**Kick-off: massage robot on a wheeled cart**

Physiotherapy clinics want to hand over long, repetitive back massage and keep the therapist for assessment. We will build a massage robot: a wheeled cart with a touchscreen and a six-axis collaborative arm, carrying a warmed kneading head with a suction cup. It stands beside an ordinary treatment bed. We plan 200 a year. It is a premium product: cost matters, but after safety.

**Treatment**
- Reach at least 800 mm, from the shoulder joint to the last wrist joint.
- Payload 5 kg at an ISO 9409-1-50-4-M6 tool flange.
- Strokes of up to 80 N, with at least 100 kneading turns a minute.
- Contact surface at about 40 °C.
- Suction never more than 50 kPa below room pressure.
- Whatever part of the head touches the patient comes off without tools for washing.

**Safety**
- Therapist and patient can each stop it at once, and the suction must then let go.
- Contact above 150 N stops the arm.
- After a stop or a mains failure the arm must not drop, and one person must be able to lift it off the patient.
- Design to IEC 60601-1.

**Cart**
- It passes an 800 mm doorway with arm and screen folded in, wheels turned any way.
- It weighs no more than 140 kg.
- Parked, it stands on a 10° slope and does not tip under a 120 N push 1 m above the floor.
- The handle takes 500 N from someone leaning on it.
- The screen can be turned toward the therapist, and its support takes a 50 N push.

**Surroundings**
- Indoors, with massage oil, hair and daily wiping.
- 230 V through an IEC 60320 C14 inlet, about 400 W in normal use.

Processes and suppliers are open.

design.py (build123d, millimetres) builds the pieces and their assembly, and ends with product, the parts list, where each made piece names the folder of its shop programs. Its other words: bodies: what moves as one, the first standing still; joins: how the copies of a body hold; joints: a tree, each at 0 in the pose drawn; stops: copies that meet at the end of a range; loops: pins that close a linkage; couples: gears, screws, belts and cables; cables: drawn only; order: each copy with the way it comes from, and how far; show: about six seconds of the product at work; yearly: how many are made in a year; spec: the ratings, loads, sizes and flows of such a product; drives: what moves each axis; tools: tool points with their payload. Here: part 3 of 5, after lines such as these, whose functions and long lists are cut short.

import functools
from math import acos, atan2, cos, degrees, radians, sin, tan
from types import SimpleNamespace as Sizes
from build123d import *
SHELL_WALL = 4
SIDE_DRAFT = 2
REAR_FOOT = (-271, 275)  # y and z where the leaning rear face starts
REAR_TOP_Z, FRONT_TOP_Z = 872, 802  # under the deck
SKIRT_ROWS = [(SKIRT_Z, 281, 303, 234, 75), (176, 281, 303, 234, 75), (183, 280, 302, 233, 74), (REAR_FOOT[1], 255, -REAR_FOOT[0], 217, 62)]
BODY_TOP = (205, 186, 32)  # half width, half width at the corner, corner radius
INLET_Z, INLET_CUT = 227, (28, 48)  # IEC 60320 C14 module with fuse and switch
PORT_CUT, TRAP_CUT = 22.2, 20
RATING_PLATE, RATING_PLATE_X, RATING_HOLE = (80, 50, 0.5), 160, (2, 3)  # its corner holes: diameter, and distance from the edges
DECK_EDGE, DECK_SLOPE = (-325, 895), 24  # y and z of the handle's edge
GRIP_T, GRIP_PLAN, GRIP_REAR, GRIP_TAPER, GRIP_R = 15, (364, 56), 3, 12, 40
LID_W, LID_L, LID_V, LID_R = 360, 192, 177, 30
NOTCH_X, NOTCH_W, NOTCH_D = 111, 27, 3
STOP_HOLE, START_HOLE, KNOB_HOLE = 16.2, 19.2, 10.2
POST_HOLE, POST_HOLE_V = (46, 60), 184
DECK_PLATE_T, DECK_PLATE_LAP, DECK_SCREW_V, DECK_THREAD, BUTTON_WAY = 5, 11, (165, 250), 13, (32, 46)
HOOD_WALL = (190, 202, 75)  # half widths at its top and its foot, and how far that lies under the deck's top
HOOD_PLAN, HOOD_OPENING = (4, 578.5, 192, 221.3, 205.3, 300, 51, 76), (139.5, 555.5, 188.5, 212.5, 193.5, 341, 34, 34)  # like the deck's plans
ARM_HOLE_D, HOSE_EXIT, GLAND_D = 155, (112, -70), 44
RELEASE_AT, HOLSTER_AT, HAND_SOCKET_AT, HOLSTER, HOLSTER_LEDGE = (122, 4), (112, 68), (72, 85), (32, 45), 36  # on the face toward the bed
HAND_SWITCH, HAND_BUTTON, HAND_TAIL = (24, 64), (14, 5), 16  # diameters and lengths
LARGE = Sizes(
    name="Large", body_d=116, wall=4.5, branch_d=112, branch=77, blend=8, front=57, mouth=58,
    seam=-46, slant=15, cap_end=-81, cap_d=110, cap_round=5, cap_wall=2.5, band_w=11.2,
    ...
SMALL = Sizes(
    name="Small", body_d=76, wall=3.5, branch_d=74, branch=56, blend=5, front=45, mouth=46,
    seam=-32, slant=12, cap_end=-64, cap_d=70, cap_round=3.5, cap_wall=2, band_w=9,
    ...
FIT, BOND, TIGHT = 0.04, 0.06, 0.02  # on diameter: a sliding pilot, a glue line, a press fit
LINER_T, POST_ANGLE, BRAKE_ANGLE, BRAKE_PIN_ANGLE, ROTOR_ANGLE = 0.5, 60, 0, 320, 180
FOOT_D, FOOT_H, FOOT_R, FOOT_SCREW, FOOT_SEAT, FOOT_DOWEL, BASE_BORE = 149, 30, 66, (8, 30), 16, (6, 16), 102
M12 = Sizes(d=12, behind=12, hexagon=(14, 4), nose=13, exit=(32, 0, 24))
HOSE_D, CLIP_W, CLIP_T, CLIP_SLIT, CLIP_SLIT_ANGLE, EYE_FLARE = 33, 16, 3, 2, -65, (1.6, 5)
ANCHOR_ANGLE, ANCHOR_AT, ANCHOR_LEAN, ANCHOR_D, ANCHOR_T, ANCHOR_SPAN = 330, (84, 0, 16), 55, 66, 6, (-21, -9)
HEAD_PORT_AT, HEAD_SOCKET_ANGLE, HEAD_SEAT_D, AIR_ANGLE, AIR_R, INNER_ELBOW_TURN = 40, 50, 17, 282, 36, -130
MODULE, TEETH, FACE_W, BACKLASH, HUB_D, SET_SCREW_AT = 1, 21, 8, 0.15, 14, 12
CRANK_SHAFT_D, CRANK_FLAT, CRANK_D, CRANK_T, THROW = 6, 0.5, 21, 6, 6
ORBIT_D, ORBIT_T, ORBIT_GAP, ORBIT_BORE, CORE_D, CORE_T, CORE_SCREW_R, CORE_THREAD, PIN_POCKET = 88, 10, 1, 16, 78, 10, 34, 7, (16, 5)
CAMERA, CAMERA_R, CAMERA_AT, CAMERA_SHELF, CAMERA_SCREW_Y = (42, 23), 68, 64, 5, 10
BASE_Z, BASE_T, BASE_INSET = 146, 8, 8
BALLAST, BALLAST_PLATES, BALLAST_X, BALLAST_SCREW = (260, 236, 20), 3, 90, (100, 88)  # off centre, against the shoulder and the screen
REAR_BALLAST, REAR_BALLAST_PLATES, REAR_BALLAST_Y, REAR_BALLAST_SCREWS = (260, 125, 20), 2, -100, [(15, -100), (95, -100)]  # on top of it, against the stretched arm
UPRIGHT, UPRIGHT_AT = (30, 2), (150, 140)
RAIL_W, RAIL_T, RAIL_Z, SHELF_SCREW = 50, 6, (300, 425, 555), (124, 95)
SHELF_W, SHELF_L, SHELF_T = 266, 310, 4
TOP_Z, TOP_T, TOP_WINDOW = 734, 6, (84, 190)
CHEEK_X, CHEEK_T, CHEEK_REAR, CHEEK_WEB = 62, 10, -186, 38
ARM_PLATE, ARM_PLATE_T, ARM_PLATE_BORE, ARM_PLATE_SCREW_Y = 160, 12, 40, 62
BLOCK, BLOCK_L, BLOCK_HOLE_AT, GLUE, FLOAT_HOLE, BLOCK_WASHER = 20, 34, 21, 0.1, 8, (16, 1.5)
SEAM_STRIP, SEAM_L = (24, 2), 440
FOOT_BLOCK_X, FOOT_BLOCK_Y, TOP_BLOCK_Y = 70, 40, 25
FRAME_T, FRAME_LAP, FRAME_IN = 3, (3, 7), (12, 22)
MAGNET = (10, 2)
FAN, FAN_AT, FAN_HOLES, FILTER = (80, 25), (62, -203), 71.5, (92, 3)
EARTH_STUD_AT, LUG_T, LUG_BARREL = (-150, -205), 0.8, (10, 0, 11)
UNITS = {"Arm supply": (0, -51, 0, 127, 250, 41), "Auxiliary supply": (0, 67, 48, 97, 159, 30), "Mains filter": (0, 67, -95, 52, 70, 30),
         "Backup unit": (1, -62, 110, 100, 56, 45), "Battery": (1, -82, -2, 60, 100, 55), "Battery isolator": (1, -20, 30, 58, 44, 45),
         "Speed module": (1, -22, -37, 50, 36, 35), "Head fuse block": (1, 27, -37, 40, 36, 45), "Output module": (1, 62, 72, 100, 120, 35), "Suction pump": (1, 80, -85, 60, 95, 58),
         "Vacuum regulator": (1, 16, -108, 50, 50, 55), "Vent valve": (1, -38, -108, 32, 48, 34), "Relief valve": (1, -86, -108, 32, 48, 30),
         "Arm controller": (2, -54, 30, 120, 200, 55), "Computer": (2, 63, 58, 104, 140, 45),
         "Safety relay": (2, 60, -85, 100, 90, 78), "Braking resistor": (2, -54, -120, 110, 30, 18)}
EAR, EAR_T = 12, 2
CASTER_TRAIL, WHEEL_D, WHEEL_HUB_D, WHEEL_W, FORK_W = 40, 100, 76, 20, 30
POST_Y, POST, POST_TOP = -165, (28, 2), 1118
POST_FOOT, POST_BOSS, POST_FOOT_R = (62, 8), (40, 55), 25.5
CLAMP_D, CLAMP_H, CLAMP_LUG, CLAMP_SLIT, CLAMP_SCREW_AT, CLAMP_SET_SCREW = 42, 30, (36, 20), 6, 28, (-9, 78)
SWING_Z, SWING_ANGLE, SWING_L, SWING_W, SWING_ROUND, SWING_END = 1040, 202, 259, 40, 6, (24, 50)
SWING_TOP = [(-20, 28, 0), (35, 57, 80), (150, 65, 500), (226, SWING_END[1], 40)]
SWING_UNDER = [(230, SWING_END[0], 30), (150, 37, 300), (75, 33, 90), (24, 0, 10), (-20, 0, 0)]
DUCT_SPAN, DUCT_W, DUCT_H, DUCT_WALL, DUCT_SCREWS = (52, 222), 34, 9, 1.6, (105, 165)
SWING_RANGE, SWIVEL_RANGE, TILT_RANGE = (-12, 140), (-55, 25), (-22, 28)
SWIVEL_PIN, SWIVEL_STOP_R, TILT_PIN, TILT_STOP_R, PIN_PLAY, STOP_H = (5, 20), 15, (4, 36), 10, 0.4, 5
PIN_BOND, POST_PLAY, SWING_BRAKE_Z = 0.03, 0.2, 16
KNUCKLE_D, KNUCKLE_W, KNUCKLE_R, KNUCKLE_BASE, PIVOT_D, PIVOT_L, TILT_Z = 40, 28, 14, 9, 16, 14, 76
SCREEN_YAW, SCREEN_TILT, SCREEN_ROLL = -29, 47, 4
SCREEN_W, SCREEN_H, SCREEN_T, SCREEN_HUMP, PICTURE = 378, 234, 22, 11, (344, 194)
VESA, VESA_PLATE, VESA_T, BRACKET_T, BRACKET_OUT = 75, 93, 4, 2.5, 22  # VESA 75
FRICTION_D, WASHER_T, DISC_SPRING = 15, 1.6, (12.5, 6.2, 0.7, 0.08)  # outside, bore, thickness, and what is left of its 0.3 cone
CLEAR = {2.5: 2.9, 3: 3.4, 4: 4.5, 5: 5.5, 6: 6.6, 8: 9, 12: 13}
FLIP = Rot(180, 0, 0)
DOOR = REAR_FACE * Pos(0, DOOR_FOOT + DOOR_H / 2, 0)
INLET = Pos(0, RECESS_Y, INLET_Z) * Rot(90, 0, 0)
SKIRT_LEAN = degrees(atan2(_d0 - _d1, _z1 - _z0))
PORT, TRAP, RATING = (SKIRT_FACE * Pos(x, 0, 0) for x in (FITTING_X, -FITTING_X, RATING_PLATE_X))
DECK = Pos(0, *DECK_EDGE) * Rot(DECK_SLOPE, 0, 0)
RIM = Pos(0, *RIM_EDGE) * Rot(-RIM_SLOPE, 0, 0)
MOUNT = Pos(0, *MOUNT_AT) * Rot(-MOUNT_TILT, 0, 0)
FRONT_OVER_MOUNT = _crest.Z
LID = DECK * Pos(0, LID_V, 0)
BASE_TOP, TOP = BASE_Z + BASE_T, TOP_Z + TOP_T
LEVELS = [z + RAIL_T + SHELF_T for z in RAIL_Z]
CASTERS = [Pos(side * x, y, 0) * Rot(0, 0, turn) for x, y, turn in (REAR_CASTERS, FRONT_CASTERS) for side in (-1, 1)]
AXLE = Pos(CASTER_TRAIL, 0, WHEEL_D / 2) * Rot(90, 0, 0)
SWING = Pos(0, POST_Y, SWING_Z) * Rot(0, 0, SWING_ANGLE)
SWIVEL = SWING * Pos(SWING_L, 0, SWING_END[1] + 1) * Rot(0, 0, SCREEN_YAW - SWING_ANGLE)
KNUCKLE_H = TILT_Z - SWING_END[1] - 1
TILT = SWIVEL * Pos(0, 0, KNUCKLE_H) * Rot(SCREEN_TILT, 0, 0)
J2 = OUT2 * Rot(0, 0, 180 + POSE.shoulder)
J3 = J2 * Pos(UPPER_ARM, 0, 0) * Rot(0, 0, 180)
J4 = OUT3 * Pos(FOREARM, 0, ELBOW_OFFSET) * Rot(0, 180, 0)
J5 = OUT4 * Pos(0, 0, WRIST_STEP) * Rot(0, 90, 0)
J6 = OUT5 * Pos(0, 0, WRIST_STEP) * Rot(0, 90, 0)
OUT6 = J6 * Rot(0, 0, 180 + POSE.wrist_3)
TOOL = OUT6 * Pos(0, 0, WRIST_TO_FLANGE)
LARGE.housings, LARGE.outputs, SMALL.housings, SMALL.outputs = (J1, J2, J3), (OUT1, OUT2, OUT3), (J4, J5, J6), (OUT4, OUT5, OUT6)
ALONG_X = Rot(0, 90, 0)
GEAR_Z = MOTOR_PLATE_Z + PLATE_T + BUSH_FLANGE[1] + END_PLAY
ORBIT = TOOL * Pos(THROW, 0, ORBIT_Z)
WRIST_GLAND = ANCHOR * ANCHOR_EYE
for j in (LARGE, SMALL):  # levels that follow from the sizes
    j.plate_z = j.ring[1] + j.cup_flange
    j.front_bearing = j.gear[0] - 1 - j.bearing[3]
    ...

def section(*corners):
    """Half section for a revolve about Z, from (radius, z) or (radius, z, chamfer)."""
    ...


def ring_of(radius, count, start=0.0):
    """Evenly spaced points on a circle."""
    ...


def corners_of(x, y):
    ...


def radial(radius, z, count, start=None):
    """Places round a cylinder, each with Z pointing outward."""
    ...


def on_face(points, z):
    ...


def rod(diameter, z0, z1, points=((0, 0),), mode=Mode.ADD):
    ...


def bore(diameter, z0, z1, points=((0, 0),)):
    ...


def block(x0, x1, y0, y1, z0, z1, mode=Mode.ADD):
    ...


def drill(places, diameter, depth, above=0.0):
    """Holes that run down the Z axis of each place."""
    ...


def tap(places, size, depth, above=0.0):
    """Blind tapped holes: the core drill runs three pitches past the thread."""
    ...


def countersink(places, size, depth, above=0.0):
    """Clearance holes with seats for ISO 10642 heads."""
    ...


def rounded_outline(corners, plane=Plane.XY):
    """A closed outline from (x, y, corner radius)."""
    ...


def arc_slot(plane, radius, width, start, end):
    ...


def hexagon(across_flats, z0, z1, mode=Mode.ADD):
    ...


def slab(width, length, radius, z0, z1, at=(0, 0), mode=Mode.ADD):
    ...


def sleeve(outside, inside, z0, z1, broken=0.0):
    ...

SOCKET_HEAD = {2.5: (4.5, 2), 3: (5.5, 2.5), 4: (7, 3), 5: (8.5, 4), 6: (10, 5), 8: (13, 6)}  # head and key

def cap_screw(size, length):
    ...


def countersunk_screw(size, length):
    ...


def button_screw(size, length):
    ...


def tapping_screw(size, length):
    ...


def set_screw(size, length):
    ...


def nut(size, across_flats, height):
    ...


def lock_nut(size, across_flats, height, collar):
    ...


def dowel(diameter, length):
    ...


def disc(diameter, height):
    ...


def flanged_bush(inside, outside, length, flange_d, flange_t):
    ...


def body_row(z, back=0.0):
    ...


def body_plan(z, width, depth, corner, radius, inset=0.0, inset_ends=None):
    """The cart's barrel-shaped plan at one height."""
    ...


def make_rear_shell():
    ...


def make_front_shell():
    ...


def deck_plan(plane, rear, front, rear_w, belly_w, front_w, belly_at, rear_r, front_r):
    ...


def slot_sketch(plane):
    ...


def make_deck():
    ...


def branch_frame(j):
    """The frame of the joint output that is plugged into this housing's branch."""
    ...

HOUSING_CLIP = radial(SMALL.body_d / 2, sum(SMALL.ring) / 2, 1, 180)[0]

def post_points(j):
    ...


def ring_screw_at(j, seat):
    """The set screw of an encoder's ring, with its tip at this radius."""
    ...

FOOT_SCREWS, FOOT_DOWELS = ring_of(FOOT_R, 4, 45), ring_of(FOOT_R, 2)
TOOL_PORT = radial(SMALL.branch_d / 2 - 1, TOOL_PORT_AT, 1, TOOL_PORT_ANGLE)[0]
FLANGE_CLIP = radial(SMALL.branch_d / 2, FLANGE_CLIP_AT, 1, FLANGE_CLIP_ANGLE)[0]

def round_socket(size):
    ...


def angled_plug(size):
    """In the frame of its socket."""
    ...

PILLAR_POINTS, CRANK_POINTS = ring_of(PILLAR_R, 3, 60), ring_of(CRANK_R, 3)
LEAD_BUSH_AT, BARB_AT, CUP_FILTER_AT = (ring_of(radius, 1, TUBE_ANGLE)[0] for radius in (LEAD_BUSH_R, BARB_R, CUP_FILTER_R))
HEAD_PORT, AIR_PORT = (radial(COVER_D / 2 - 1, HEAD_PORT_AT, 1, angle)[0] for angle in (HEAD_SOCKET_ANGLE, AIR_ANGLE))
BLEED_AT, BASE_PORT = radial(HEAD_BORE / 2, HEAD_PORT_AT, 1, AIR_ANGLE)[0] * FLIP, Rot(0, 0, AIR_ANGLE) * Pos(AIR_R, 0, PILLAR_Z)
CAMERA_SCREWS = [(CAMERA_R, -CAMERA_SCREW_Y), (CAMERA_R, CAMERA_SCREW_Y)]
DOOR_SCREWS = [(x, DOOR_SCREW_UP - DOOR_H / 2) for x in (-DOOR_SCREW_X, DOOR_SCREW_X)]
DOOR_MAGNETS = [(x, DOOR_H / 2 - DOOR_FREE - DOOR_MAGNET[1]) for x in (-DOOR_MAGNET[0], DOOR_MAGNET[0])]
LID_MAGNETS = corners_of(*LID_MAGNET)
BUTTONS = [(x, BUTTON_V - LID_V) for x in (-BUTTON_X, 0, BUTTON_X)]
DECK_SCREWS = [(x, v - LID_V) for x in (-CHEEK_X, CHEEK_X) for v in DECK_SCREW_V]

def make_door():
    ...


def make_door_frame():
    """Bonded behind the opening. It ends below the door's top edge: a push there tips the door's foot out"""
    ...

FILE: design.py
def make_lid():
    with BuildPart() as lid:
        slab(LID_W, LID_L, LID_R, -SHELL_WALL, 0)
        with BuildSketch():
            with Locations((0, POST_HOLE_V - LID_V)):
                SlotOverall(POST_HOLE[1], POST_HOLE[0], rotation=90)
        extrude(amount=-SHELL_WALL, mode=Mode.SUBTRACT)
        for point, diameter in zip(BUTTONS, (KNOB_HOLE, START_HOLE, STOP_HOLE)):
            bore(diameter, -SHELL_WALL, 0, [point])
        bore(MAGNET[0] + 0.1, -SHELL_WALL, MAGNET[1] - SHELL_WALL, LID_MAGNETS)
    return lid.part


def grip_plan():
    width, length = GRIP_PLAN
    return rounded_outline([(GRIP_TAPER - width / 2, GRIP_REAR, GRIP_R), (width / 2 - GRIP_TAPER, GRIP_REAR, GRIP_R), (width / 2, GRIP_REAR + length, 5), (-width / 2, GRIP_REAR + length, 5)])


def make_deck_plate():
    """Bonded under the deck and screwed to the cheeks. It carries the handle and the lid, and is open under the pry notches"""
    half, rear, front, end = LID_W / 2 + DECK_PLATE_LAP, GRIP_REAR - LID_V, LID_L / 2 + DECK_PLATE_LAP, GRIP_PLAN[0] / 2 - GRIP_TAPER
    right = [(end, rear, GRIP_R), (half, rear + (half - end) * GRIP_PLAN[1] / GRIP_TAPER, 200), (half, front, 60)]
    with BuildPart() as plate:
        extrude(rounded_outline(right + [(-x, y, radius) for x, y, radius in right[::-1]]), amount=-DECK_PLATE_T)
        extrude(slot_sketch(Plane(Pos(0, -LID_V))), amount=-DECK_PLATE_T, mode=Mode.SUBTRACT)
        for x, y in BUTTONS:
            slab(*BUTTON_WAY, 12, -DECK_PLATE_T, 0, (x, y + 5), Mode.SUBTRACT)
        for x in (-NOTCH_X, NOTCH_X):
            slab(NOTCH_W, 10, 3, -DECK_PLATE_T, 0, (x, -LID_L / 2), Mode.SUBTRACT)
        slab(POST_HOLE[0] + 8, POST_HOLE[1] + 8, 20, -DECK_PLATE_T, 0, (0, POST_HOLE_V - LID_V), Mode.SUBTRACT)
        countersink(on_face(DECK_SCREWS, 0), 4, DECK_PLATE_T)
    return plate.part


def make_grip():
    """Bonded under the deck plate's ledge; it gives the two handle slots their walls."""
    with BuildPart() as grip:
        extrude(grip_plan(), amount=-GRIP_T)
        extrude(slot_sketch(Plane.XY), amount=-GRIP_T, mode=Mode.SUBTRACT)
    return grip.part


HOOD_WALL_AT = DECK * Pos(0, GRIP_REAR + GRIP_PLAN[1], 0) * Rot(90, 0, 0)


def make_hood_wall():
    """Bonded to the grip; it keeps the fingers from the backs of the buttons"""
    (top, foot, depth), under = HOOD_WALL, SHELL_WALL + DECK_PLATE_T
    with BuildPart() as wall:
        extrude(rounded_outline([(-foot, -depth, 0), (foot, -depth, 0), (top, -under, 0), (-top, -under, 0)]), amount=-SHELL_WALL)
    return wall.part


def make_hood_floor():
    """Bonded into the deck's rim; it closes the overhang from that wall on, all round the shells"""
    start = (RIM.inverse() * HOOD_WALL_AT * Pos(0, -HOOD_WALL[2], -SHELL_WALL)).position.Y + GLUE
    with BuildPart() as floor:
        extrude(deck_plan(Plane.XY, *HOOD_PLAN), amount=-SHELL_WALL)
        extrude(deck_plan(Plane.XY, *HOOD_OPENING), amount=SHELL_WALL, both=True, mode=Mode.SUBTRACT)
        split(bisect_by=Plane.XZ.offset(-start), keep=Keep.BOTTOM)
    return floor.part


# ================================================================ cart: chassis
def on_side_wall(row, y, side):
    """A place on the inside of the shell's side wall, with X pointing inward."""
    z, width, depth, corner, _ = row
    start, run = radians(SIDE_DRAFT), width - corner
    radius = (run ** 2 + depth ** 2) / (2 * (run * cos(start) - depth * sin(start)))
    turn = radians(90) - acos(abs(y) / radius + sin(start))
    x = width - SHELL_WALL - radius * (cos(start) - cos(turn))
    return Pos(side * x, y, z) * Rot(0, 0, (180 if side > 0 else 0) + degrees(turn) * side * (1 if y > 0 else -1)) * Pos(GLUE, 0, 0)


def foot_blocks(end):
    row = (BASE_TOP, *SKIRT_ROWS[0][1:])
    ends = [Pos(x, end * (row[2] - SHELL_WALL - GLUE), BASE_TOP) * Rot(0, 0, -90 * end) for x in (-FOOT_BLOCK_X, FOOT_BLOCK_X)]
    return ends + [on_side_wall(row, end * FOOT_BLOCK_Y, side) for side in (-1, 1)]


FOOT_BLOCKS = foot_blocks(-1) + foot_blocks(1)
TOP_BLOCKS = [on_side_wall(body_row(TOP), end * TOP_BLOCK_Y, side) for end in (-1, 1) for side in (-1, 1)]
SIDE_LEAN = degrees(atan2(SKIRT_ROWS[-1][1] - BODY_TOP[0], REAR_TOP_Z - REAR_FOOT[1]))
SEAMS = [Rot(0, 0, turn) * Pos(SKIRT_ROWS[-1][1], 0, REAR_FOOT[1]) * Rot(0, -SIDE_LEAN, 0) * Pos(-SHELL_WALL - GLUE, 0, 10) for turn in (0, 180)]
BALLAST_SCREWS = [(BALLAST_X + x, y) for x, y in corners_of(*BALLAST_SCREW)]
FAN_SCREWS = [(FAN_AT[0] + x, FAN_AT[1] + y) for x, y in corners_of(FAN_HOLES / 2, FAN_HOLES / 2)]
FAN_SLOTS = [((FAN_AT[0], FAN_AT[1] + 14 * k), 2 * (38 ** 2 - (14 * k) ** 2) ** 0.5) for k in range(-2, 3)]
POST_FOOT_SCREWS = ring_of(POST_FOOT_R, 3, 90)
POST_SET_SCREWS = [radial(POST_BOSS[0] / 2, z, 1, -90)[0] for z in (22, 44)]


def block_holes(places):
    return [tuple((place * Pos(BLOCK_HOLE_AT, 0, 0)).position)[:2] for place in places]


def make_foot_block():
    with BuildPart() as part:
        block(0, BLOCK_L, -BLOCK / 2, BLOCK / 2, 0, BLOCK)
        bore(3.3, 0, BLOCK, [(BLOCK_HOLE_AT, 0)])
    return part.part


def make_top_block():
    with BuildPart() as part:
        extrude(rounded_outline([(0, 0, 0), (BLOCK_L, 0, 0), (BLOCK_L, BLOCK, 0), (BLOCK * tan(radians(SIDE_LEAN)), BLOCK, 0)], Plane.XZ), amount=BLOCK / 2, both=True)
        bore(FLOAT_HOLE, 0, BLOCK, [(BLOCK_HOLE_AT, 0)])
    return part.part


def seam_section():
    """Its back follows the draft of both shells."""
    half, thick = SEAM_STRIP[0] / 2, SEAM_STRIP[1]
    fall = round(half * tan(radians(SIDE_DRAFT)) + 0.05, 1)
    return [(0, 0), (-fall, half), (-fall - thick, half), (-fall - thick, -half), (-fall, -half)]


def make_seam_strip():
    """Bonded behind the rear shell's edge; the front shell laps over it."""
    with BuildPart() as strip:
        extrude(rounded_outline([(*corner, 0) for corner in seam_section()]), amount=SEAM_L)
    return strip.part


def make_base_plate():
    with BuildPart() as plate:
        extrude(body_plan(0, *SKIRT_ROWS[0][1:], BASE_INSET), amount=BASE_T)
        drill([caster * Pos(0, 0, BASE_T) for caster in CASTERS], CLEAR[12], BASE_T)
        bore(8, 0, BASE_T, BALLAST_SCREWS + REAR_BALLAST_SCREWS)
        bore(FLOAT_HOLE, 0, BASE_T, block_holes(FOOT_BLOCKS))
        bore(4, 0, BASE_T, [*FAN_SCREWS[::2], EARTH_STUD_AT])
        with BuildSketch():
            for at, length in FAN_SLOTS:
                with Locations(at):
                    SlotOverall(length, 8)
        extrude(amount=BASE_T, mode=Mode.SUBTRACT)
    return plate.part


def unit_screws(name):
    """Two screws hold a narrow or short unit by its ears, four one that is both wide and long."""
    _, _, _, width, length, _ = UNITS[name]
    reach = length / 2 + EAR / 2
    return corners_of(width / 2 - 12, reach) if width > 90 and length > 90 else [(0, reach), (0, -reach)]


def unit_holes(level):
    return [(x + dx, y + dy) for name, (at, x, y, *_) in UNITS.items() if at == level for dx, dy in unit_screws(name)]


def make_ballast():
    with BuildPart() as plate:
        slab(*BALLAST[:2], 15, 0, BALLAST[2])
        bore(CLEAR[8], 0, BALLAST[2], corners_of(*BALLAST_SCREW) + [(x - BALLAST_X, y) for x, y in REAR_BALLAST_SCREWS])
    return plate.part


def make_rear_ballast():
    """It lies on the other plates, between the rear uprights; its large hole clears the head of one of their screws"""
    head_x, head_y = BALLAST_SCREWS[2]
    with BuildPart() as plate:
        slab(*REAR_BALLAST[:2], 15, 0, REAR_BALLAST[2])
        bore(CLEAR[8], 0, REAR_BALLAST[2], [(x, y - REAR_BALLAST_Y) for x, y in REAR_BALLAST_SCREWS])
        bore(SOCKET_HEAD[8][0] + 3, 0, REAR_BALLAST[2], [(head_x, head_y - REAR_BALLAST_Y)])
    return plate.part


WELD_VENT = Pos(0, UPRIGHT[0] / 2, 30) * Rot(-90, 0, 0)


def make_upright():
    size, wall = UPRIGHT
    with BuildPart() as tube:
        slab(size, size, 2 * wall, 0, TOP_Z - BASE_TOP)
        slab(size - 2 * wall, size - 2 * wall, wall, 0, TOP_Z - BASE_TOP, mode=Mode.SUBTRACT)
        drill([WELD_VENT], 4, wall + 1)
    return tube.part


RAIL_L = 2 * UPRIGHT_AT[1] - UPRIGHT[0]
RAIL_X = UPRIGHT_AT[0] + UPRIGHT[0] / 2 - 5 - RAIL_W / 2
RAIL_HOLES = [(SHELF_SCREW[0] - RAIL_X, y) for y in (-SHELF_SCREW[1], SHELF_SCREW[1])]


def make_shelf_rail():
    with BuildPart() as rail:
        block(-RAIL_W / 2, RAIL_W / 2, -RAIL_L / 2, RAIL_L / 2, 0, RAIL_T)
        bore(5, 0, RAIL_T, RAIL_HOLES)
    return rail.part


def shelf(level):
    with BuildPart() as part:
        slab(SHELF_W, SHELF_L, 6, 0, SHELF_T)
        bore(CLEAR[5], 0, SHELF_T, corners_of(*SHELF_SCREW))
        bore(4, 0, SHELF_T, unit_holes(level))
    return part.part


def make_lower_shelf(): return shelf(0)
def make_middle_shelf(): return shelf(1)
def make_upper_shelf(): return shelf(2)


def make_top_plate():
    with BuildPart() as plate:
        extrude(body_plan(0, *body_row(TOP)[1:], BASE_INSET), amount=TOP_T)
        slab(*TOP_WINDOW, 15, 0, TOP_T, mode=Mode.SUBTRACT)
        for x in (-120, 120):
            slab(56, 150, 15, 0, TOP_T, (x, 0), Mode.SUBTRACT)
        bore(4, 0, TOP_T, block_holes(TOP_BLOCKS))
        bore(5, 0, TOP_T, [(x, y + POST_Y) for x, y in POST_FOOT_SCREWS])
    return plate.part


DECK_SEAT = LID * Pos(0, 0, -SHELL_WALL - DECK_PLATE_T)
ARM_SEAT = MOUNT * Pos(0, 0, -ARM_PLATE_T)
CHEEK_DECK_HOLES = [DECK_SEAT * Pos(0, v - LID_V, 0) for v in DECK_SCREW_V]
CHEEK_ARM_HOLES = [ARM_SEAT * Pos(0, y, 0) for y in (-ARM_PLATE_SCREW_Y, ARM_PLATE_SCREW_Y)]


def cheek_outlines():
    """Outer line and window in (y, z): the deck lies on the rear slope, the arm plate on the front one."""
    side = lambda place, along: tuple((place * Pos(0, along, 0)).position)[1:]
    rear = side(DECK_SEAT, (CHEEK_REAR - DECK_SEAT.position.Y) / cos(radians(DECK_SLOPE)))
    crest, upper, lower = side(DECK_SEAT, LID_L / 2), side(ARM_SEAT, -ARM_PLATE / 2 - 20), side(ARM_SEAT, ARM_PLATE / 2)
    outer = [(CHEEK_REAR, TOP, 0), (lower[0], TOP, 0), (*lower, 0), (*upper, 20), (*crest, 5), (*rear, 5)]
    window = [(CHEEK_REAR + CHEEK_WEB, TOP + CHEEK_WEB, 12), (lower[0] - 2 * CHEEK_WEB, TOP + CHEEK_WEB, 12), (crest[0] - 5, crest[1] - 2 * CHEEK_WEB, 12), (CHEEK_REAR + CHEEK_WEB, rear[1] - CHEEK_WEB, 12)]
    return outer, window


def make_cheek():
    outer, window = cheek_outlines()
    with BuildPart() as cheek:
        extrude(rounded_outline(outer, Plane.YZ), amount=CHEEK_T / 2, both=True)
        extrude(rounded_outline(window, Plane.YZ), amount=CHEEK_T, both=True, mode=Mode.SUBTRACT)
        tap(CHEEK_DECK_HOLES, 4, DECK_THREAD)
        tap(CHEEK_ARM_HOLES, 6, 17)
    return cheek.part


ARM_PLATE_SCREWS = corners_of(CHEEK_X, ARM_PLATE_SCREW_Y)


def make_arm_plate():
    with BuildPart() as plate:
        slab(ARM_PLATE, ARM_PLATE, 10, -ARM_PLATE_T, 0)
        bore(ARM_PLATE_BORE, -ARM_PLATE_T, 0)
        bore(FOOT_SCREW[0], -ARM_PLATE_T, 0, FOOT_SCREWS)
        bore(FOOT_DOWEL[0], -ARM_PLATE_T, 0, FOOT_DOWELS)
        bore(CLEAR[6], -ARM_PLATE_T, 0, ARM_PLATE_SCREWS)
    return plate.part


def cased_unit(name):
    _, _, _, width, length, height = UNITS[name]
    with BuildPart() as unit:
        slab(width, length, 3, 0, height)
        slab(width, length + 2 * EAR, 3, 0, EAR_T)
        bore(CLEAR[4], 0, EAR_T, unit_screws(name))
        block(4 - width / 2, width / 2 - 4, 3 - length / 2, 15 - length / 2, height, height + 8)
        for k in range(int((length - 30) // 16)):
            block(8 - width / 2, width / 2 - 8, length / 2 - 14 - 16 * k, length / 2 - 8 - 16 * k, height - 2, height, Mode.SUBTRACT)
    return unit.part


def ring_terminal():
    """Angled, with its barrel upright."""
    reach, _, high = LUG_BARREL
    with BuildPart() as lug:
        rod(8, 0, LUG_T)
        block(0, reach, -1.8, 1.8, 0, LUG_T)
        rod(4.5, 0, high, [(reach, 0)])
        bore(4.3, 0, LUG_T)
    return lug.part


def fan():
    with BuildPart() as part:
        slab(FAN[0], FAN[0], 4, 0, FAN[1])
        bore(FAN[0] - 4, 0, FAN[1])
        rod(32, 0, FAN[1] - 3)
        block(-FAN[0] / 2, FAN[0] / 2, -2, 2, 0, 3)
        block(-2, 2, -FAN[0] / 2, FAN[0] / 2, 0, 3)
        bore(CLEAR[4], 0, FAN[1], corners_of(FAN_HOLES / 2, FAN_HOLES / 2))
    return part.part

def fan_filter():
    """A mat in a magnetic frame; it is pulled off from below to be washed."""
    with BuildPart() as part:
        slab(FILTER[0], FILTER[0], 5, -FILTER[1], 0)
        slab(FAN[0], FAN[0], 3, -FILTER[1], 1 - FILTER[1], mode=Mode.SUBTRACT)
    return part.part


# ================================================================ cart: casters
def caster_stem():
    with BuildPart() as stem:
        rod(12, BASE_Z, BASE_Z + 24)
        hexagon(24, BASE_Z - 6, BASE_Z)
        rod(14, 108, BASE_Z - 6)
        rod(22, 108, 114)
    return stem.part


def caster_fork():
    side = [(-24, 104, 0), (-8, 62, 20), (CASTER_TRAIL - 4, 24, 20), (CASTER_TRAIL + 36, 30, 10), (CASTER_TRAIL + 48, 62, 30), (CASTER_TRAIL + 22, 104, 40), (22, 128, 0), (-24, 128, 0)]
    release = [(-20, 108, 0), (-46, 108, 20), (-72, 94, 0), (-70, 90, 0), (-45, 103, 15), (-20, 103, 0)]
    with BuildPart() as fork:
        extrude(rounded_outline(side, Plane.XZ), amount=FORK_W / 2, both=True)
        revolve(section((0, 103), (24, 103), (27, 112), (27, BASE_Z - 6.5, 4), (0, BASE_Z - 6.5)), Axis.Z)
        block(CASTER_TRAIL + 34, CASTER_TRAIL + 56, -8, 8, 44, 51)
        slab(32, 30, 4, 48, 55, (CASTER_TRAIL + 68, 0))
        extrude(rounded_outline(release, Plane.XZ), amount=10, both=True)
        bore(14.06, 108, BASE_Z)
        bore(22.2, 107.9, 114.1)
        drill([AXLE], 10.06, FORK_W, FORK_W)
    return fork.part


def caster_wheels():
    inner = FORK_W / 2 + 0.5
    with BuildPart() as wheels:
        rod(10, -inner, inner)
        for side in (-1, 1):
            outer = inner + WHEEL_W
            revolve(section((0, side * inner), (WHEEL_HUB_D / 2, side * inner), (WHEEL_HUB_D / 2, side * outer), (WHEEL_HUB_D / 2 - 2, side * (outer + 1.5)),
                            (WHEEL_HUB_D / 2 - 6, side * outer), (0, side * (outer + 2.5))), Axis.Z)
    return wheels.part


def caster_tyre():
    with BuildPart() as tyre:
        rod(WHEEL_D, -WHEEL_W / 2, WHEEL_W / 2)
        fillet(tyre.edges().filter_by(GeomType.CIRCLE), 6)
        bore(WHEEL_HUB_D, -WHEEL_W, WHEEL_W)
    return tyre.part


# ================================================================ cart: controls and connectors; each has the panel's face at z = 0
def panel_body(thread, bezel, height, behind):
    with BuildPart() as body:
        rod(thread, -behind, 0)
        revolve(section((0, 0), (bezel / 2, 0), (bezel / 2, height, min(height / 2, 1)), (0, height)), Axis.Z)
    return body.part


def lit_button():
    """A bezel round a lit ring and the button's disc."""
    with BuildPart() as button:
        add(panel_body(19, 22, 2.5, 30))
        for outside, inside in ((16.5, 15.5), (10, 7)):
            add(sleeve(outside, inside, 2, 2.5), mode=Mode.SUBTRACT)
    return button.part


def stop_head():
    with BuildPart() as head:
        revolve(section((0, 10), (11, 10), (15.5, 13), (15.5, 19, 2.5), (10, 21.5), (9, 21.5), (8, 20.3), (0, 20)), Axis.Z)
    return head.part


def holster():
    """A closed cup; the hand switch stands in it on its shoulder, with its button free."""
    with BuildPart() as cup:
        add(panel_body(HOLSTER[0], HOLSTER[0] + 8, 3, HOLSTER[1]))
        bore(HAND_SWITCH[0] + 0.2, -HOLSTER_LEDGE, 3)
        bore(HAND_BUTTON[0] + 2, 2 - HOLSTER[1], 0)
    return cup.part


def hand_switch():
    """Its shoulder is at z = 0, with the button below; the lead leaves its other end through a bend relief."""
    radius, length, button, proud = HAND_SWITCH[0] / 2, HAND_SWITCH[1], HAND_BUTTON[0] / 2, HAND_BUTTON[1]
    with BuildPart() as switch:
        revolve(section((0, -proud), (button, -proud, 1), (button, 0), (radius, 0, 1.5), (radius, length, 4), (5, length), (3, length + HAND_TAIL), (0, length + HAND_TAIL)), Axis.Z)
    return switch.part


def suction_control():
    with BuildPart() as control:
        add(panel_body(10, 24, 5, 24))
        rod(6, 5, 15)
    return control.part


def knob():
    with BuildPart() as part:
        revolve(section((2.98, 6), (15, 6), (15, 19, 2), (9, 19), (8, 18), (0, 18), (0, 15), (2.98, 15)), Axis.Z)
        bore(3, 6, 19, ring_of(16, 12))
    return part.part


INLET_SCREWS = [(-20, 0), (20, 0)]


def mains_inlet():
    """IEC 60320 C14 with fuse drawer and lit switch."""
    with BuildPart() as inlet:
        extrude(rounded_outline([(14, -29, 3), (26, 0, 4), (14, 29, 3), (-14, 29, 3), (-26, 0, 4), (-14, -29, 3)]), amount=3)
        slab(INLET_CUT[0] - 0.6, INLET_CUT[1] - 0.6, 3.2, -28, 0)
        slab(24, 16, 2, -16, 3, (0, -13), Mode.SUBTRACT)
        block(-10, 10, -2, 4, 3, 4)
        bore(3.2, 0, 3, INLET_SCREWS)
    return inlet.part


def mains_rocker():
    with BuildPart() as rocker:
        extrude(rounded_outline([(9, 3, 0), (23, 3, 0), (23, 8, 1), (16, 5.5, 0), (9, 5, 1)], Plane.YZ), amount=9, both=True)
    return rocker.part


def mains_plug():
    """IEC 60320 C13."""
    with BuildPart() as plug:
        slab(24 + TIGHT, 16 + TIGHT, 2, -15, 3)
        for z, width, height in ((3, 30, 21), (24, 28, 20), (36, 16, 15)):
            with BuildSketch(Plane.XY.offset(z)):
                RectangleRounded(width, height, 5)
        loft(ruled=True)
        revolve(section((0, 36), (6.5, 36), (5, 56), (0, 56)), Axis.Z)
    return plug.part


def rating_plate():
    """It is stuck on, and follows the skirt into its corner."""
    (width, height, thick), (hole, margin) = RATING_PLATE, RATING_HOLE
    with BuildPart() as plate:
        for out, mode in ((GLUE + thick, Mode.ADD), (GLUE, Mode.SUBTRACT)):
            loft([RATING.inverse() * body_plan(*row, -out) for row in SKIRT_ROWS[2:]], ruled=True, mode=mode)
        with BuildSketch():
            RectangleRounded(width, height, 1)
            with GridLocations(width - 2 * margin, height - 2 * margin, 2, 2):
                Circle(hole / 2, mode=Mode.SUBTRACT)
        extrude(amount=height / 2, both=True, mode=Mode.INTERSECT)
    return plate.part


def service_port():
    with BuildPart() as port:
        slab(27, 36, 3, 0, 3)
        rod(PORT_CUT - 0.2, -22, 0)
        block(-6.2, 6.2, -2.4, 2.4, -8, 3, Mode.SUBTRACT)
    return port.part


TRAP_BOWL = Rot(SKIRT_LEAN - 90, 0, 0) * Pos(0, -43, 0)


def water_trap():
    """Clear bowl of the suction line, hanging from its socket."""
    with BuildPart() as trap:
        slab(34, 34, 4, 0, 3)
        rod(TRAP_CUT - 0.2, -16, 0)
        with Locations(TRAP_BOWL * Pos(0, 21, 0) * Rot(90, 0, 0)):
            Cylinder(8, 42)
        bowl = section((0, -72), (12, -72, 3), (13, -22), (16, -22), (16, -4), (9, 9), (0, 9))
        revolve(bowl.moved(TRAP_BOWL), Axis(TRAP_BOWL))
        revolve(section((0, -70), (10, -70, 2), (11, -8), (0, -8)).moved(TRAP_BOWL), Axis(TRAP_BOWL), mode=Mode.SUBTRACT)
    return trap.part


def hose_gland():
    with BuildPart() as gland:
        rod(GLAND_D, -16, 0)
        revolve(section((0, 0), (GLAND_D / 2 + 4, 0), (GLAND_D / 2 + 4, 5, 1), (GLAND_D / 2, 5), (GLAND_D / 2 - 1, 26, 1), (0, 26)), Axis.Z)
        bore(HOSE_D + 1, 0, 26)
        bore(HOSE_D - 5, -16, 0)
    return gland.part


# ================================================================ screen on its swing arm
POST_BORE = POST[0] + POST_PLAY


def make_post_foot():
    hole = POST_BORE / 2
    with BuildPart() as foot:
        revolve(section((hole, 0, 0.5), (POST_FOOT[0] / 2, 0, 0.5), (POST_FOOT[0] / 2, POST_FOOT[1], 0.5), (POST_BOSS[0] / 2, POST_FOOT[1]), (POST_BOSS[0] / 2, POST_BOSS[1], 1), (hole, POST_BOSS[1], 1)), Axis.Z)
        bore(CLEAR[5], 0, POST_FOOT[1], POST_FOOT_SCREWS)
        drill(POST_SET_SCREWS, 6, 8)
    return foot.part


def make_post():
    return sleeve(POST[0], POST[0] - 2 * POST[1], 0, POST_TOP - TOP)


def post_plug():
    with BuildPart() as plug:
        revolve(section((0, -10), (POST[0] / 2 - POST[1] + 0.04, -10, 1), (POST[0] / 2 - POST[1] + 0.04, 0), (POST[0] / 2, 0), (POST[0] / 2, 2, 1), (0, 2)), Axis.Z)
    return plug.part


CLAMP_SCREWS = [Pos(CLAMP_SCREW_AT, CLAMP_LUG[1] / 2, -CLAMP_H / 2 + dz) * Rot(-90, 0, 0) for dz in (-7, 7)]
TOOTH = (90 + SWING_RANGE[1], 270 + SWING_RANGE[0])  # the clamp's tooth runs under the back half of the swing arm's hub
CLAMP_LOCK = radial(CLAMP_D / 2, CLAMP_SET_SCREW[0], 1, CLAMP_SET_SCREW[1])[0]
SWING_BRAKE = radial(SWING_W / 2, SWING_BRAKE_Z, 1, 180)[0]


def clamp_plan():
    with BuildSketch() as plan:
        Circle(CLAMP_D / 2)
        Rectangle(*CLAMP_LUG, align=(Align.MIN, Align.CENTER))
        fillet([v for v in plan.vertices() if 0 < v.X < CLAMP_D / 2 and abs(v.Y) > 1], 7)
    return plan.sketch


def tooth_plan():
    return rounded_outline([(*ring_of(radius, 1, angle)[0], 0) for radius, angle in ((CLAMP_D / 4, TOOTH[0]), (CLAMP_D / 2 + 3, TOOTH[0]), (CLAMP_D / 2 + 3, TOOTH[1]), (CLAMP_D / 4, TOOTH[1]))])


def make_post_clamp():
    with BuildPart() as clamp:
        extrude(tooth_plan(), amount=STOP_H)
        add(sleeve(CLAMP_D, POST_BORE, 0, STOP_H), mode=Mode.INTERSECT)
        extrude(clamp_plan(), amount=-CLAMP_H)
        revolve(section((0, -CLAMP_H), (POST_BORE / 2 + 0.5, -CLAMP_H), (POST_BORE / 2, 0.5 - CLAMP_H), (POST_BORE / 2, 0), (0, 0)), Axis.Z, mode=Mode.SUBTRACT)
        block(0, CLAMP_LUG[0], -CLAMP_SLIT / 2, CLAMP_SLIT / 2, -CLAMP_H, 0, Mode.SUBTRACT)
        drill(CLAMP_SCREWS, CLEAR[5], CLAMP_LUG[1] / 2)
        drill(CLAMP_SCREWS, 5, CLAMP_LUG[1])
        drill([CLAMP_LOCK], 6, 9)
    return clamp.part


@functools.cache
def swing_side():
    tip = SWING_L + SWING_W / 2
    return rounded_outline([*SWING_TOP, (tip, SWING_END[1], 0), (tip, SWING_END[0], 0), *SWING_UNDER], Plane.XZ)


SWIVEL_STOP = 180
SWIVEL_PIN_AT = Pos(SWING_L - SWIVEL_STOP_R, 0, SWING_END[1] + STOP_H - SWIVEL_PIN[1])
GROOVE_H = STOP_H + 0.5


def swing_underside(x):
    """Height of the arm's underside."""
    return min(v.Z for v in swing_side().intersect(Edge.make_line((x, 0, -10), (x, 0, 90))).vertices())


def make_swing_arm():
    with BuildPart() as arm:
        extrude(swing_side(), amount=SWING_W / 2, both=True)
        ridge = [e for e in arm.edges() if abs(abs(e.center().Y) - SWING_W / 2) < 0.01 and abs(e.tangent_at(0.5).Z) < 0.9 and e.center().Z > swing_underside(e.center().X) + 5]
        fillet(ridge, SWING_ROUND)
        with BuildSketch():
            with Locations((SWING_L / 2, 0)):
                SlotCenterToCenter(SWING_L, SWING_W + 0.02)
        extrude(amount=2 * SWING_END[1], mode=Mode.INTERSECT)
        bore(POST_BORE, 0, 2 * SWING_END[1])
        block(-SWING_W, 0, -SWING_W, SWING_W, 0, GROOVE_H, Mode.SUBTRACT)
        drill([SWING_BRAKE], 6, 8, above=1)
        bore(PIVOT_D + 2, SWING_END[1] - PIVOT_L - 1, SWING_END[1], [(SWING_L, 0)])
        bore(CLEAR[6], 0, SWING_END[1], [(SWING_L, 0)])
        bore(SWIVEL_PIN[0] + PIN_BOND, SWIVEL_PIN_AT.position.Z, SWING_END[1], [(SWIVEL_PIN_AT.position.X, 0)])
        tap([Pos(x, 0, swing_underside(x)) * FLIP for x in DUCT_SCREWS], 3, 9, above=2)
    return arm.part


def make_cable_duct():
    """Follows the arm's underside and hides the screen's leads."""
    def under(drop, width, span):
        with BuildPart() as strip:
            extrude(swing_side().moved(Pos(0, 0, -drop)), amount=width / 2, both=True)
            block(*span, -width, width, -30, 90, Mode.INTERSECT)
        return strip.part

    with BuildPart() as duct:
        add(under(DUCT_H, DUCT_W, DUCT_SPAN))
        add(under(DUCT_H - DUCT_WALL, DUCT_W - 2 * DUCT_WALL, (0, SWING_L)), mode=Mode.SUBTRACT)
        for x in DUCT_SCREWS:
            rod(8, swing_underside(x) - DUCT_H - 0.5, swing_underside(x) + 2, [(x, 0)])
            bore(CLEAR[3], 0, 90, [(x, 0)])
        add(under(0, SWING_W, (0, SWING_L)), mode=Mode.SUBTRACT)
    return duct.part


_pin = SWIVEL_STOP + SWING_ANGLE - SCREEN_YAW
SWIVEL_GROOVE = (_pin - SWIVEL_RANGE[1], _pin - SWIVEL_RANGE[0])
TILT_STOP = SCREEN_TILT + 90 + sum(TILT_RANGE) / 2  # the direction opposite the pin from the tilt axis, counted from Y toward Z
TILT_PIN_AT = Pos(0, 0, KNUCKLE_H) * Rot(TILT_STOP + 180, 0, 0) * Pos(0, TILT_STOP_R, 0) * ALONG_X


def knuckle_side():
    return rounded_outline([(-KNUCKLE_R, KNUCKLE_BASE, 0), (KNUCKLE_R, KNUCKLE_BASE, 0), (KNUCKLE_R, KNUCKLE_H + KNUCKLE_R, KNUCKLE_R - 0.5), (-KNUCKLE_R, KNUCKLE_H + KNUCKLE_R, KNUCKLE_R - 0.5)], Plane.YZ)


def make_knuckle():
    with BuildPart() as knuckle:
        pivot = (PIVOT_D - FIT) / 2
        revolve(section((0, -PIVOT_L), (pivot, -PIVOT_L, 0.8), (pivot, 0), (KNUCKLE_D / 2, 0, 0.3), (KNUCKLE_D / 2, KNUCKLE_BASE), (0, KNUCKLE_BASE)), Axis.Z)
        extrude(knuckle_side(), amount=KNUCKLE_W / 2, both=True)
        drill([Pos(0, 0, KNUCKLE_H) * ALONG_X], 6.1, KNUCKLE_W, KNUCKLE_W)
        drill([TILT_PIN_AT], TILT_PIN[0] + PIN_BOND, KNUCKLE_W, KNUCKLE_W)
        extrude(arc_slot(Plane.XY, SWIVEL_STOP_R, SWIVEL_PIN[0] + PIN_PLAY, *SWIVEL_GROOVE), amount=GROOVE_H - 1, mode=Mode.SUBTRACT)
        tap([Pos(0, 0, -PIVOT_L) * FLIP], 6, 14)
    return knuckle.part


EAR_X = KNUCKLE_W / 2 + WASHER_T
TILT_GROOVE = tuple(TILT_STOP + 180 - SCREEN_TILT - turn for turn in TILT_RANGE[::-1])
VESA_R, LEVEL_PLAY = VESA / 2 ** 0.5, 5
VESA_SCREWS = corners_of(VESA / 2, VESA / 2)
FORK_OUT = BRACKET_OUT - VESA_T


def make_screen_fork():
    """In the frame of the tilt axis, with the screen along Z; the stop pin runs in both ears."""
    t, back = BRACKET_T, FORK_OUT - BRACKET_T
    with BuildPart() as fork:
        bends = [(-EAR_X - t, 0, 0), (-EAR_X - t, FORK_OUT, 2 * t), (EAR_X + t, FORK_OUT, 2 * t), (EAR_X + t, 0, 0), (EAR_X, 0, 0), (EAR_X, back, t), (-EAR_X, back, t), (-EAR_X, 0, 0)]
        extrude(rounded_outline(bends, Plane.XZ), amount=KNUCKLE_R + 1, both=True)
        with Locations(*[Pos(side * (EAR_X + t / 2), 0, 0) * ALONG_X for side in (-1, 1)]):
            Cylinder(KNUCKLE_R + 1, t)
        drill([ALONG_X], 6.2, KNUCKLE_W, KNUCKLE_W)
        extrude(arc_slot(Plane.YZ, TILT_STOP_R, TILT_PIN[0] + PIN_PLAY, *TILT_GROOVE), amount=KNUCKLE_W, both=True, mode=Mode.SUBTRACT)
    return fork.part


def make_screen_plate():
    """Welded to the fork's back; its slots let the screen be levelled."""
    with BuildPart() as plate:
        slab(VESA_PLATE, VESA_PLATE, (VESA_PLATE - VESA) / 2, 0, VESA_T)
        for corner in range(45, 360, 90):
            extrude(arc_slot(Plane.XY, VESA_R, CLEAR[4], corner - LEVEL_PLAY, corner + LEVEL_PLAY), amount=VESA_T, mode=Mode.SUBTRACT)
    return plate.part


def disc_spring():
    """As pressed; it stands on its outer rim."""
    outside, inside, t, cone = DISC_SPRING
    with BuildPart() as spring:
        revolve(section((outside / 2, 0), (outside / 2, t), (inside / 2, t + cone), (inside / 2, cone)), Axis.Z)
    return spring.part


def touchscreen():
    """Its back with the VESA holes is at z = 0."""
    front = SCREEN_HUMP + SCREEN_T
    with BuildPart() as screen:
        slab(SCREEN_W, SCREEN_H, 8, SCREEN_HUMP, front)
        fillet(screen.faces().sort_by(Axis.Z)[0].edges(), 6)
        chamfer(screen.faces().sort_by(Axis.Z)[-1].edges(), 1)
        slab(260, 150, 12, 0, SCREEN_HUMP)
        slab(PICTURE[0] + 2.4, PICTURE[1] + 2.4, 1, front - 1.5, front, mode=Mode.SUBTRACT)
        bore(4, 0, 8, VESA_SCREWS)
        drill([Pos(SCREEN_W / 2, y, front - 9) * ALONG_X for y in range(30, 66, 6)], 3, 2)  # keys
    return screen.part


def screen_glass():
    with BuildPart() as glass:
        block(-PICTURE[0] / 2, PICTURE[0] / 2, -PICTURE[1] / 2, PICTURE[1] / 2, SCREEN_HUMP + SCREEN_T - 1.5, SCREEN_HUMP + SCREEN_T - 0.3)
    return glass.part


# ================================================================ where the copies sit
def at(places, part, frame=Pos()):
    return [frame * place * part for place in places]


def in_housings(j, part, places=(Pos(),)):
    return [frame * place * part for frame in j.housings for place in places]


def on_outputs(j, part, places=(Pos(),)):
    return [frame * place * part for frame in j.outputs for place in places]


def from_behind(points, z):
    return [place * FLIP for place in on_face(points, z)]


def bearings(j):
    return [Pos(0, 0, j.rear_bearing), Pos(0, 0, j.front_bearing)]


def on_rotors(j, part, place=Pos()):
    return in_housings(j, part, [ROTOR_TURN * place])


def encoder_rings(j):
    """The rotor's ring and the output's."""
    return [Pos(0, 0, j.shaft_end), Pos(0, 0, j.ring_seat - j.encoder[1])]


def ring_screws(j):
    return [ROTOR_TURN * ring * ring_screw_at(j, seat) for ring, seat in zip(encoder_rings(j), (j.shaft_d / 2 - j.flat, (j.tail[1] - TIGHT) / 2))]


def board_place(j):
    return Pos(0, 0, j.board_z) * FLIP


def cap_screws(j):
    return from_behind(post_points(j), j.cap_seat - j.cap_wall)


def unit_place(name):
    level, x, y = UNITS[name][:3]
    return Pos(x, y, LEVELS[level])


# every socket of the arm: the three outputs of each size, then the branches that take a collar
LARGE.sockets = (*LARGE.outputs, J2 * branch_frame(LARGE), J3 * branch_frame(LARGE))
SMALL.sockets = (*SMALL.outputs, J4 * branch_frame(SMALL))
ROTOR_TURN = Rot(0, 0, ROTOR_ANGLE)
GLAND_AT, RELEASE, HOLSTER_SEAT, HAND_SOCKET = [MOUNT * Pos(*point, FRONT_OVER_MOUNT) for point in (HOSE_EXIT, RELEASE_AT, HOLSTER_AT, HAND_SOCKET_AT)]
UNIT_SCREWS = [place for level in range(len(LEVELS)) for place in on_face(unit_holes(level), LEVELS[level] + EAR_T)]
RAILS = [Rot(0, 0, turn) * Pos(RAIL_X, 0, z) for z in RAIL_Z for turn in (0, 180)]
LUG_Z = BASE_TOP + 1 + 3.2
EARTH_LUGS = [Pos(*EARTH_STUD_AT, LUG_Z + k * LUG_T) * Rot(0, 0, -90 * k) for k in range(2)]
PANEL_BACK = Pos(0, 0, -SHELL_WALL) * FLIP
KNOB_AT, START_AT, STOP_AT = [LID * Pos(x, y, 0) for x, y in BUTTONS]
BLOCK_SEATS = from_behind(block_holes(FOOT_BLOCKS), BASE_Z) + on_face(block_holes(TOP_BLOCKS), TOP + BLOCK)
BLOCK_SCREWS = [seat * Pos(0, 0, BLOCK_WASHER[1]) for seat in BLOCK_SEATS]
POST_AT = Pos(0, POST_Y, TOP)
TYRES = [AXLE * Pos(0, 0, side * (FORK_W / 2 + 0.5 + WHEEL_W / 2)) for side in (-1, 1)]
KNEAD_GEARS = on_face([(0, 0), *CRANK_POINTS], GEAR_Z)
GEAR_SCREWS = [place * radial(CRANK_SHAFT_D / 2 - CRANK_FLAT + 4, SET_SCREW_AT, 1, 0)[0] for place in KNEAD_GEARS]
SENSOR_PLUG, HEAD_PLUG, HAND_PLUG = OUT6 * TOOL_PORT * Rot(0, 0, 90), TOOL * HEAD_PORT * Rot(0, 0, -90), HAND_SOCKET * Rot(0, 0, 90)
HAND_SWITCH_AT = HOLSTER_SEAT * Pos(0, 0, -HOLSTER_LEDGE)
AIR_ELBOW, INNER_ELBOW = TOOL * AIR_PORT * Rot(0, 0, 90), TOOL * BASE_PORT * Rot(0, 0, INNER_ELBOW_TURN)
WRIST_CLIPS = [J5 * HOUSING_CLIP * Rot(0, 0, 180), J6 * HOUSING_CLIP, OUT6 * FLANGE_CLIP]
CAMERA_CLIPS = [TOOL * place * Rot(0, 0, 90) for place in from_behind(CAMERA_SCREWS, CAMERA_AT - CAMERA_SHELF)]
BARB = ORBIT * Pos(*BARB_AT, ORBIT_T) * FLIP
DUCT_SCREW_AT = [Pos(x, 0, swing_underside(x) - DUCT_H - 0.5) * FLIP for x in DUCT_SCREWS]
TILT_BOLT = TILT * Pos(EAR_X + BRACKET_T, 0, 0) * ALONG_X
SWIVEL_BOLT = SWING * Pos(SWING_L, 0, SWING_END[0]) * FLIP
# two nested disc springs keep 1300 N on the friction washers of swivel and tilt
SPRING_SEATS = (SWIVEL_BOLT * Pos(0, 0, 2 * WASHER_T), TILT_BOLT * Pos(0, 0, -2 * (EAR_X + BRACKET_T)) * FLIP)
SPRING_STACK = Pos(0, 0, 2 * DISC_SPRING[2] + DISC_SPRING[3])

if __name__ == "__main__":
    L, S = LARGE, SMALL
    assembly = Compound(children=[
        # chassis
        Pos(0, 0, BASE_Z) * make_base_plate(),  # Base plate-1
        *at(on_face(corners_of(*UPRIGHT_AT), BASE_TOP), make_upright()),  # Upright
        *at(RAILS, make_shelf_rail()),  # Shelf rail
        Pos(0, 0, TOP_Z) * make_top_plate(),  # Top plate-1
        *at([Pos(-CHEEK_X, 0, 0), Pos(CHEEK_X, 0, 0)], make_cheek()),  # Cheek
        MOUNT * make_arm_plate(),  # Arm plate-1
        *at(on_face(ARM_PLATE_SCREWS, 0), cap_screw(6, 25), MOUNT),  # Arm plate screw
        *at([Pos(BALLAST_X, 0, BASE_TOP + k * BALLAST[2]) for k in range(BALLAST_PLATES)], make_ballast()),  # Ballast
        *at(on_face(BALLAST_SCREWS, BASE_TOP + BALLAST_PLATES * BALLAST[2]), cap_screw(8, 70)),  # Ballast screw
        *at([Pos(0, REAR_BALLAST_Y, BASE_TOP + BALLAST_PLATES * BALLAST[2] + k * REAR_BALLAST[2]) for k in range(REAR_BALLAST_PLATES)], make_rear_ballast()),  # Rear ballast
        *at(on_face(REAR_BALLAST_SCREWS, BASE_TOP + BALLAST_PLATES * BALLAST[2] + REAR_BALLAST_PLATES * REAR_BALLAST[2]), cap_screw(8, 110)),  # Rear ballast screw
        *at(CASTERS, caster_stem()),  # Caster stem
        *at(CASTERS, caster_fork()),  # Caster fork
        *at([caster * AXLE for caster in CASTERS], caster_wheels()),  # Caster wheels
        *at([caster * tyre for caster in CASTERS for tyre in TYRES], caster_tyre()),  # Caster tyre
        *at([caster * Pos(0, 0, BASE_TOP) for caster in CASTERS], nut(12, 19, 10)),  # Caster nut
        # electrics
        Pos(0, 0, LEVELS[0] - SHELF_T) * make_lower_shelf(),  # Lower shelf-1
        Pos(0, 0, LEVELS[1] - SHELF_T) * make_middle_shelf(),  # Middle shelf-1
        Pos(0, 0, LEVELS[2] - SHELF_T) * make_upper_shelf(),  # Upper shelf-1
        *at([place for z in LEVELS for place in on_face(corners_of(*SHELF_SCREW), z)], cap_screw(5, 10)),  # Shelf screw
        unit_place("Arm supply") * cased_unit("Arm supply"),  # Arm supply-1
        unit_place("Auxiliary supply") * cased_unit("Auxiliary supply"),  # Auxiliary supply-1
        unit_place("Mains filter") * cased_unit("Mains filter"),  # Mains filter-1
        unit_place("Arm controller") * cased_unit("Arm controller"),  # Arm controller-1
        unit_place("Computer") * cased_unit("Computer"),  # Computer-1
        unit_place("Safety relay") * cased_unit("Safety relay"),  # Safety relay-1
        unit_place("Braking resistor") * cased_unit("Braking resistor"),  # Braking resistor-1
        unit_place("Suction pump") * cased_unit("Suction pump"),  # Suction pump-1
        unit_place("Vent valve") * cased_unit("Vent valve"),  # Vent valve-1
        unit_place("Output module") * cased_unit("Output module"),  # Output module-1
        unit_place("Vacuum regulator") * cased_unit("Vacuum regulator"),  # Vacuum regulator-1
        unit_place("Relief valve") * cased_unit("Relief valve"),  # Relief valve-1
        unit_place("Backup unit") * cased_unit("Backup unit"),  # Backup unit-1
        unit_place("Battery") * cased_unit("Battery"),  # Battery-1
        unit_place("Battery isolator") * cased_unit("Battery isolator"),  # Battery isolator-1
        unit_place("Speed module") * cased_unit("Speed module"),  # Speed module-1
        unit_place("Head fuse block") * cased_unit("Head fuse block"),  # Head fuse block-1
        *at(UNIT_SCREWS, cap_screw(4, 6)),  # Unit screw
        Pos(*FAN_AT, BASE_TOP) * fan(),  # Fan-1
        *at(on_face(FAN_SCREWS[::2], BASE_TOP + FAN[1]), cap_screw(4, 30)),  # Fan screw
        Pos(*FAN_AT, BASE_Z) * fan_filter(),  # Dust filter-1
        Pos(*EARTH_STUD_AT, BASE_Z) * FLIP * cap_screw(4, 20),  # Earth stud-1
        Pos(*EARTH_STUD_AT, BASE_TOP) * sleeve(8, 4.3, 0, 1),  # Earth washer-1
        *at([Pos(*EARTH_STUD_AT, z) for z in (BASE_TOP + 1, LUG_Z + 2 * LUG_T)], nut(4, 7, 3.2)),  # Earth nut
        *at(EARTH_LUGS, ring_terminal()),  # Earth lug
        # shells
        Pos() * make_rear_shell(),  # Rear shell-1
        Pos() * make_front_shell(),  # Front shell-1
        *at(FOOT_BLOCKS, make_foot_block()),  # Foot block
        *at(BLOCK_SCREWS[:len(FOOT_BLOCKS)], tapping_screw(4.2, 25)),  # Foot block screw
        *at(TOP_BLOCKS, make_top_block()),  # Top block
        *at(BLOCK_SCREWS[len(FOOT_BLOCKS):], cap_screw(4, 30)),  # Top block screw
        *at(BLOCK_SEATS, sleeve(BLOCK_WASHER[0], 4.3, 0, BLOCK_WASHER[1])),  # Block washer
        *at(SEAMS, make_seam_strip()),  # Seam strip
        DOOR * Pos(0, 0, -SHELL_WALL - FRAME_T) * make_door_frame(),  # Door frame-1
        DOOR * make_door(),  # Door-1
        *at(on_face(DOOR_SCREWS, 0), countersunk_screw(3, 8), DOOR),  # Door screw
        INLET * mains_inlet(),  # Mains inlet-1
        INLET * mains_rocker(),  # Mains switch-1
        *at(on_face(INLET_SCREWS, 3), button_screw(3, 16), INLET),  # Inlet screw
        *at(from_behind(INLET_SCREWS, -SHELL_WALL), lock_nut(3, 5.5, 2.4, 1.6), INLET),  # Inlet nut
        INLET * Pos(0, -13, 0) * mains_plug(),  # Mains plug-1
        RATING * rating_plate(),  # Rating plate-1
        PORT * service_port(),  # Service port-1
        PORT * PANEL_BACK * nut(PORT_CUT - 0.2, 27, 4),  # Port nut-1
        TRAP * water_trap(),  # Water trap-1
        TRAP * PANEL_BACK * nut(TRAP_CUT - 0.2, 26, 5),  # Trap nut-1
        # deck
        RIM * make_deck(),  # Deck-1
        DECK * Pos(0, 0, -SHELL_WALL - DECK_PLATE_T) * make_grip(),  # Grip-1
        HOOD_WALL_AT * make_hood_wall(),  # Hood wall-1
        RIM * Pos(0, 0, SHELL_WALL) * make_hood_floor(),  # Hood floor-1
        LID * Pos(0, 0, -SHELL_WALL) * make_deck_plate(),  # Deck plate-1
        *at(on_face(DECK_SCREWS, -SHELL_WALL), countersunk_screw(4, 16), LID),  # Deck screw
        LID * make_lid(),  # Lid-1
        *at([*(DOOR * place for place in on_face(DOOR_MAGNETS, -SHELL_WALL)), *(LID * place for place in on_face(LID_MAGNETS, -SHELL_WALL))], disc(*MAGNET)),  # Magnet
        STOP_AT * panel_body(16, 23, 10, 34),  # Stop button-1
        STOP_AT * stop_head(),  # Stop button head-1
        STOP_AT * PANEL_BACK * nut(16, 19, 4),  # Stop button nut-1
        START_AT * lit_button(),  # Start button-1
        START_AT * PANEL_BACK * nut(19, 22, 3),  # Start button nut-1
        KNOB_AT * suction_control(),  # Suction control-1
        KNOB_AT * knob(),  # Suction knob-1
        KNOB_AT * PANEL_BACK * nut(10, 14, 3),  # Suction control nut-1
        RELEASE * lit_button(),  # Release button-1
        RELEASE * PANEL_BACK * nut(19, 22, 3),  # Release button nut-1
        HOLSTER_SEAT * holster(),  # Holster-1
        HOLSTER_SEAT * PANEL_BACK * nut(HOLSTER[0], 38, 5),  # Holster nut-1
        HAND_SWITCH_AT * hand_switch(),  # Hand switch-1
        HAND_SOCKET * round_socket(M12),  # Hand switch socket-1
        HAND_SOCKET * PANEL_BACK * nut(M12.d, 17, 3),  # Hand switch socket nut-1
        HAND_PLUG * angled_plug(M12),  # Hand switch plug-1
        *at([GLAND_AT, WRIST_GLAND], hose_gland()),  # Hose gland
        *at([GLAND_AT * PANEL_BACK, WRIST_GLAND * Pos(0, 0, -ANCHOR_T) * FLIP], nut(GLAND_D, 52, 7)),  # Hose gland nut
        # screen
        POST_AT * make_post_foot(),  # Post foot-1
        *at(on_face(POST_FOOT_SCREWS, POST_FOOT[1]), cap_screw(5, 14), POST_AT),  # Post foot screw
        POST_AT * make_post(),  # Post-1
        *at(POST_SET_SCREWS, set_screw(6, 6), POST_AT),  # Post set screw
        Pos(0, POST_Y, POST_TOP) * post_plug(),  # Post plug-1
        SWING * make_post_clamp(),  # Post clamp-1
        *at(CLAMP_SCREWS, cap_screw(5, 20), SWING),  # Clamp screw
        SWING * CLAMP_LOCK * Pos(0, 0, (POST[0] - CLAMP_D) / 2 + 8) * set_screw(6, 8),  # Clamp set screw-1
        SWING * make_swing_arm(),  # Swing arm-1
        SWING * make_cable_duct(),  # Cable duct-1
        *at(DUCT_SCREW_AT, button_screw(3, 16), SWING),  # Duct screw
        SWING * SWING_BRAKE * Pos(0, 0, (POST[0] - SWING_W) / 2 + 6) * set_screw(6, 6),  # Swing brake-1

        SWING * SWIVEL_PIN_AT * dowel(*SWIVEL_PIN),  # Swivel pin-1
        SWING * Pos(SWING_L, 0, SWING_END[1]) * flanged_bush(PIVOT_D, PIVOT_D + 2, 12, 24, 1),  # Swivel bush-1
        SWIVEL * make_knuckle(),  # Knuckle-1
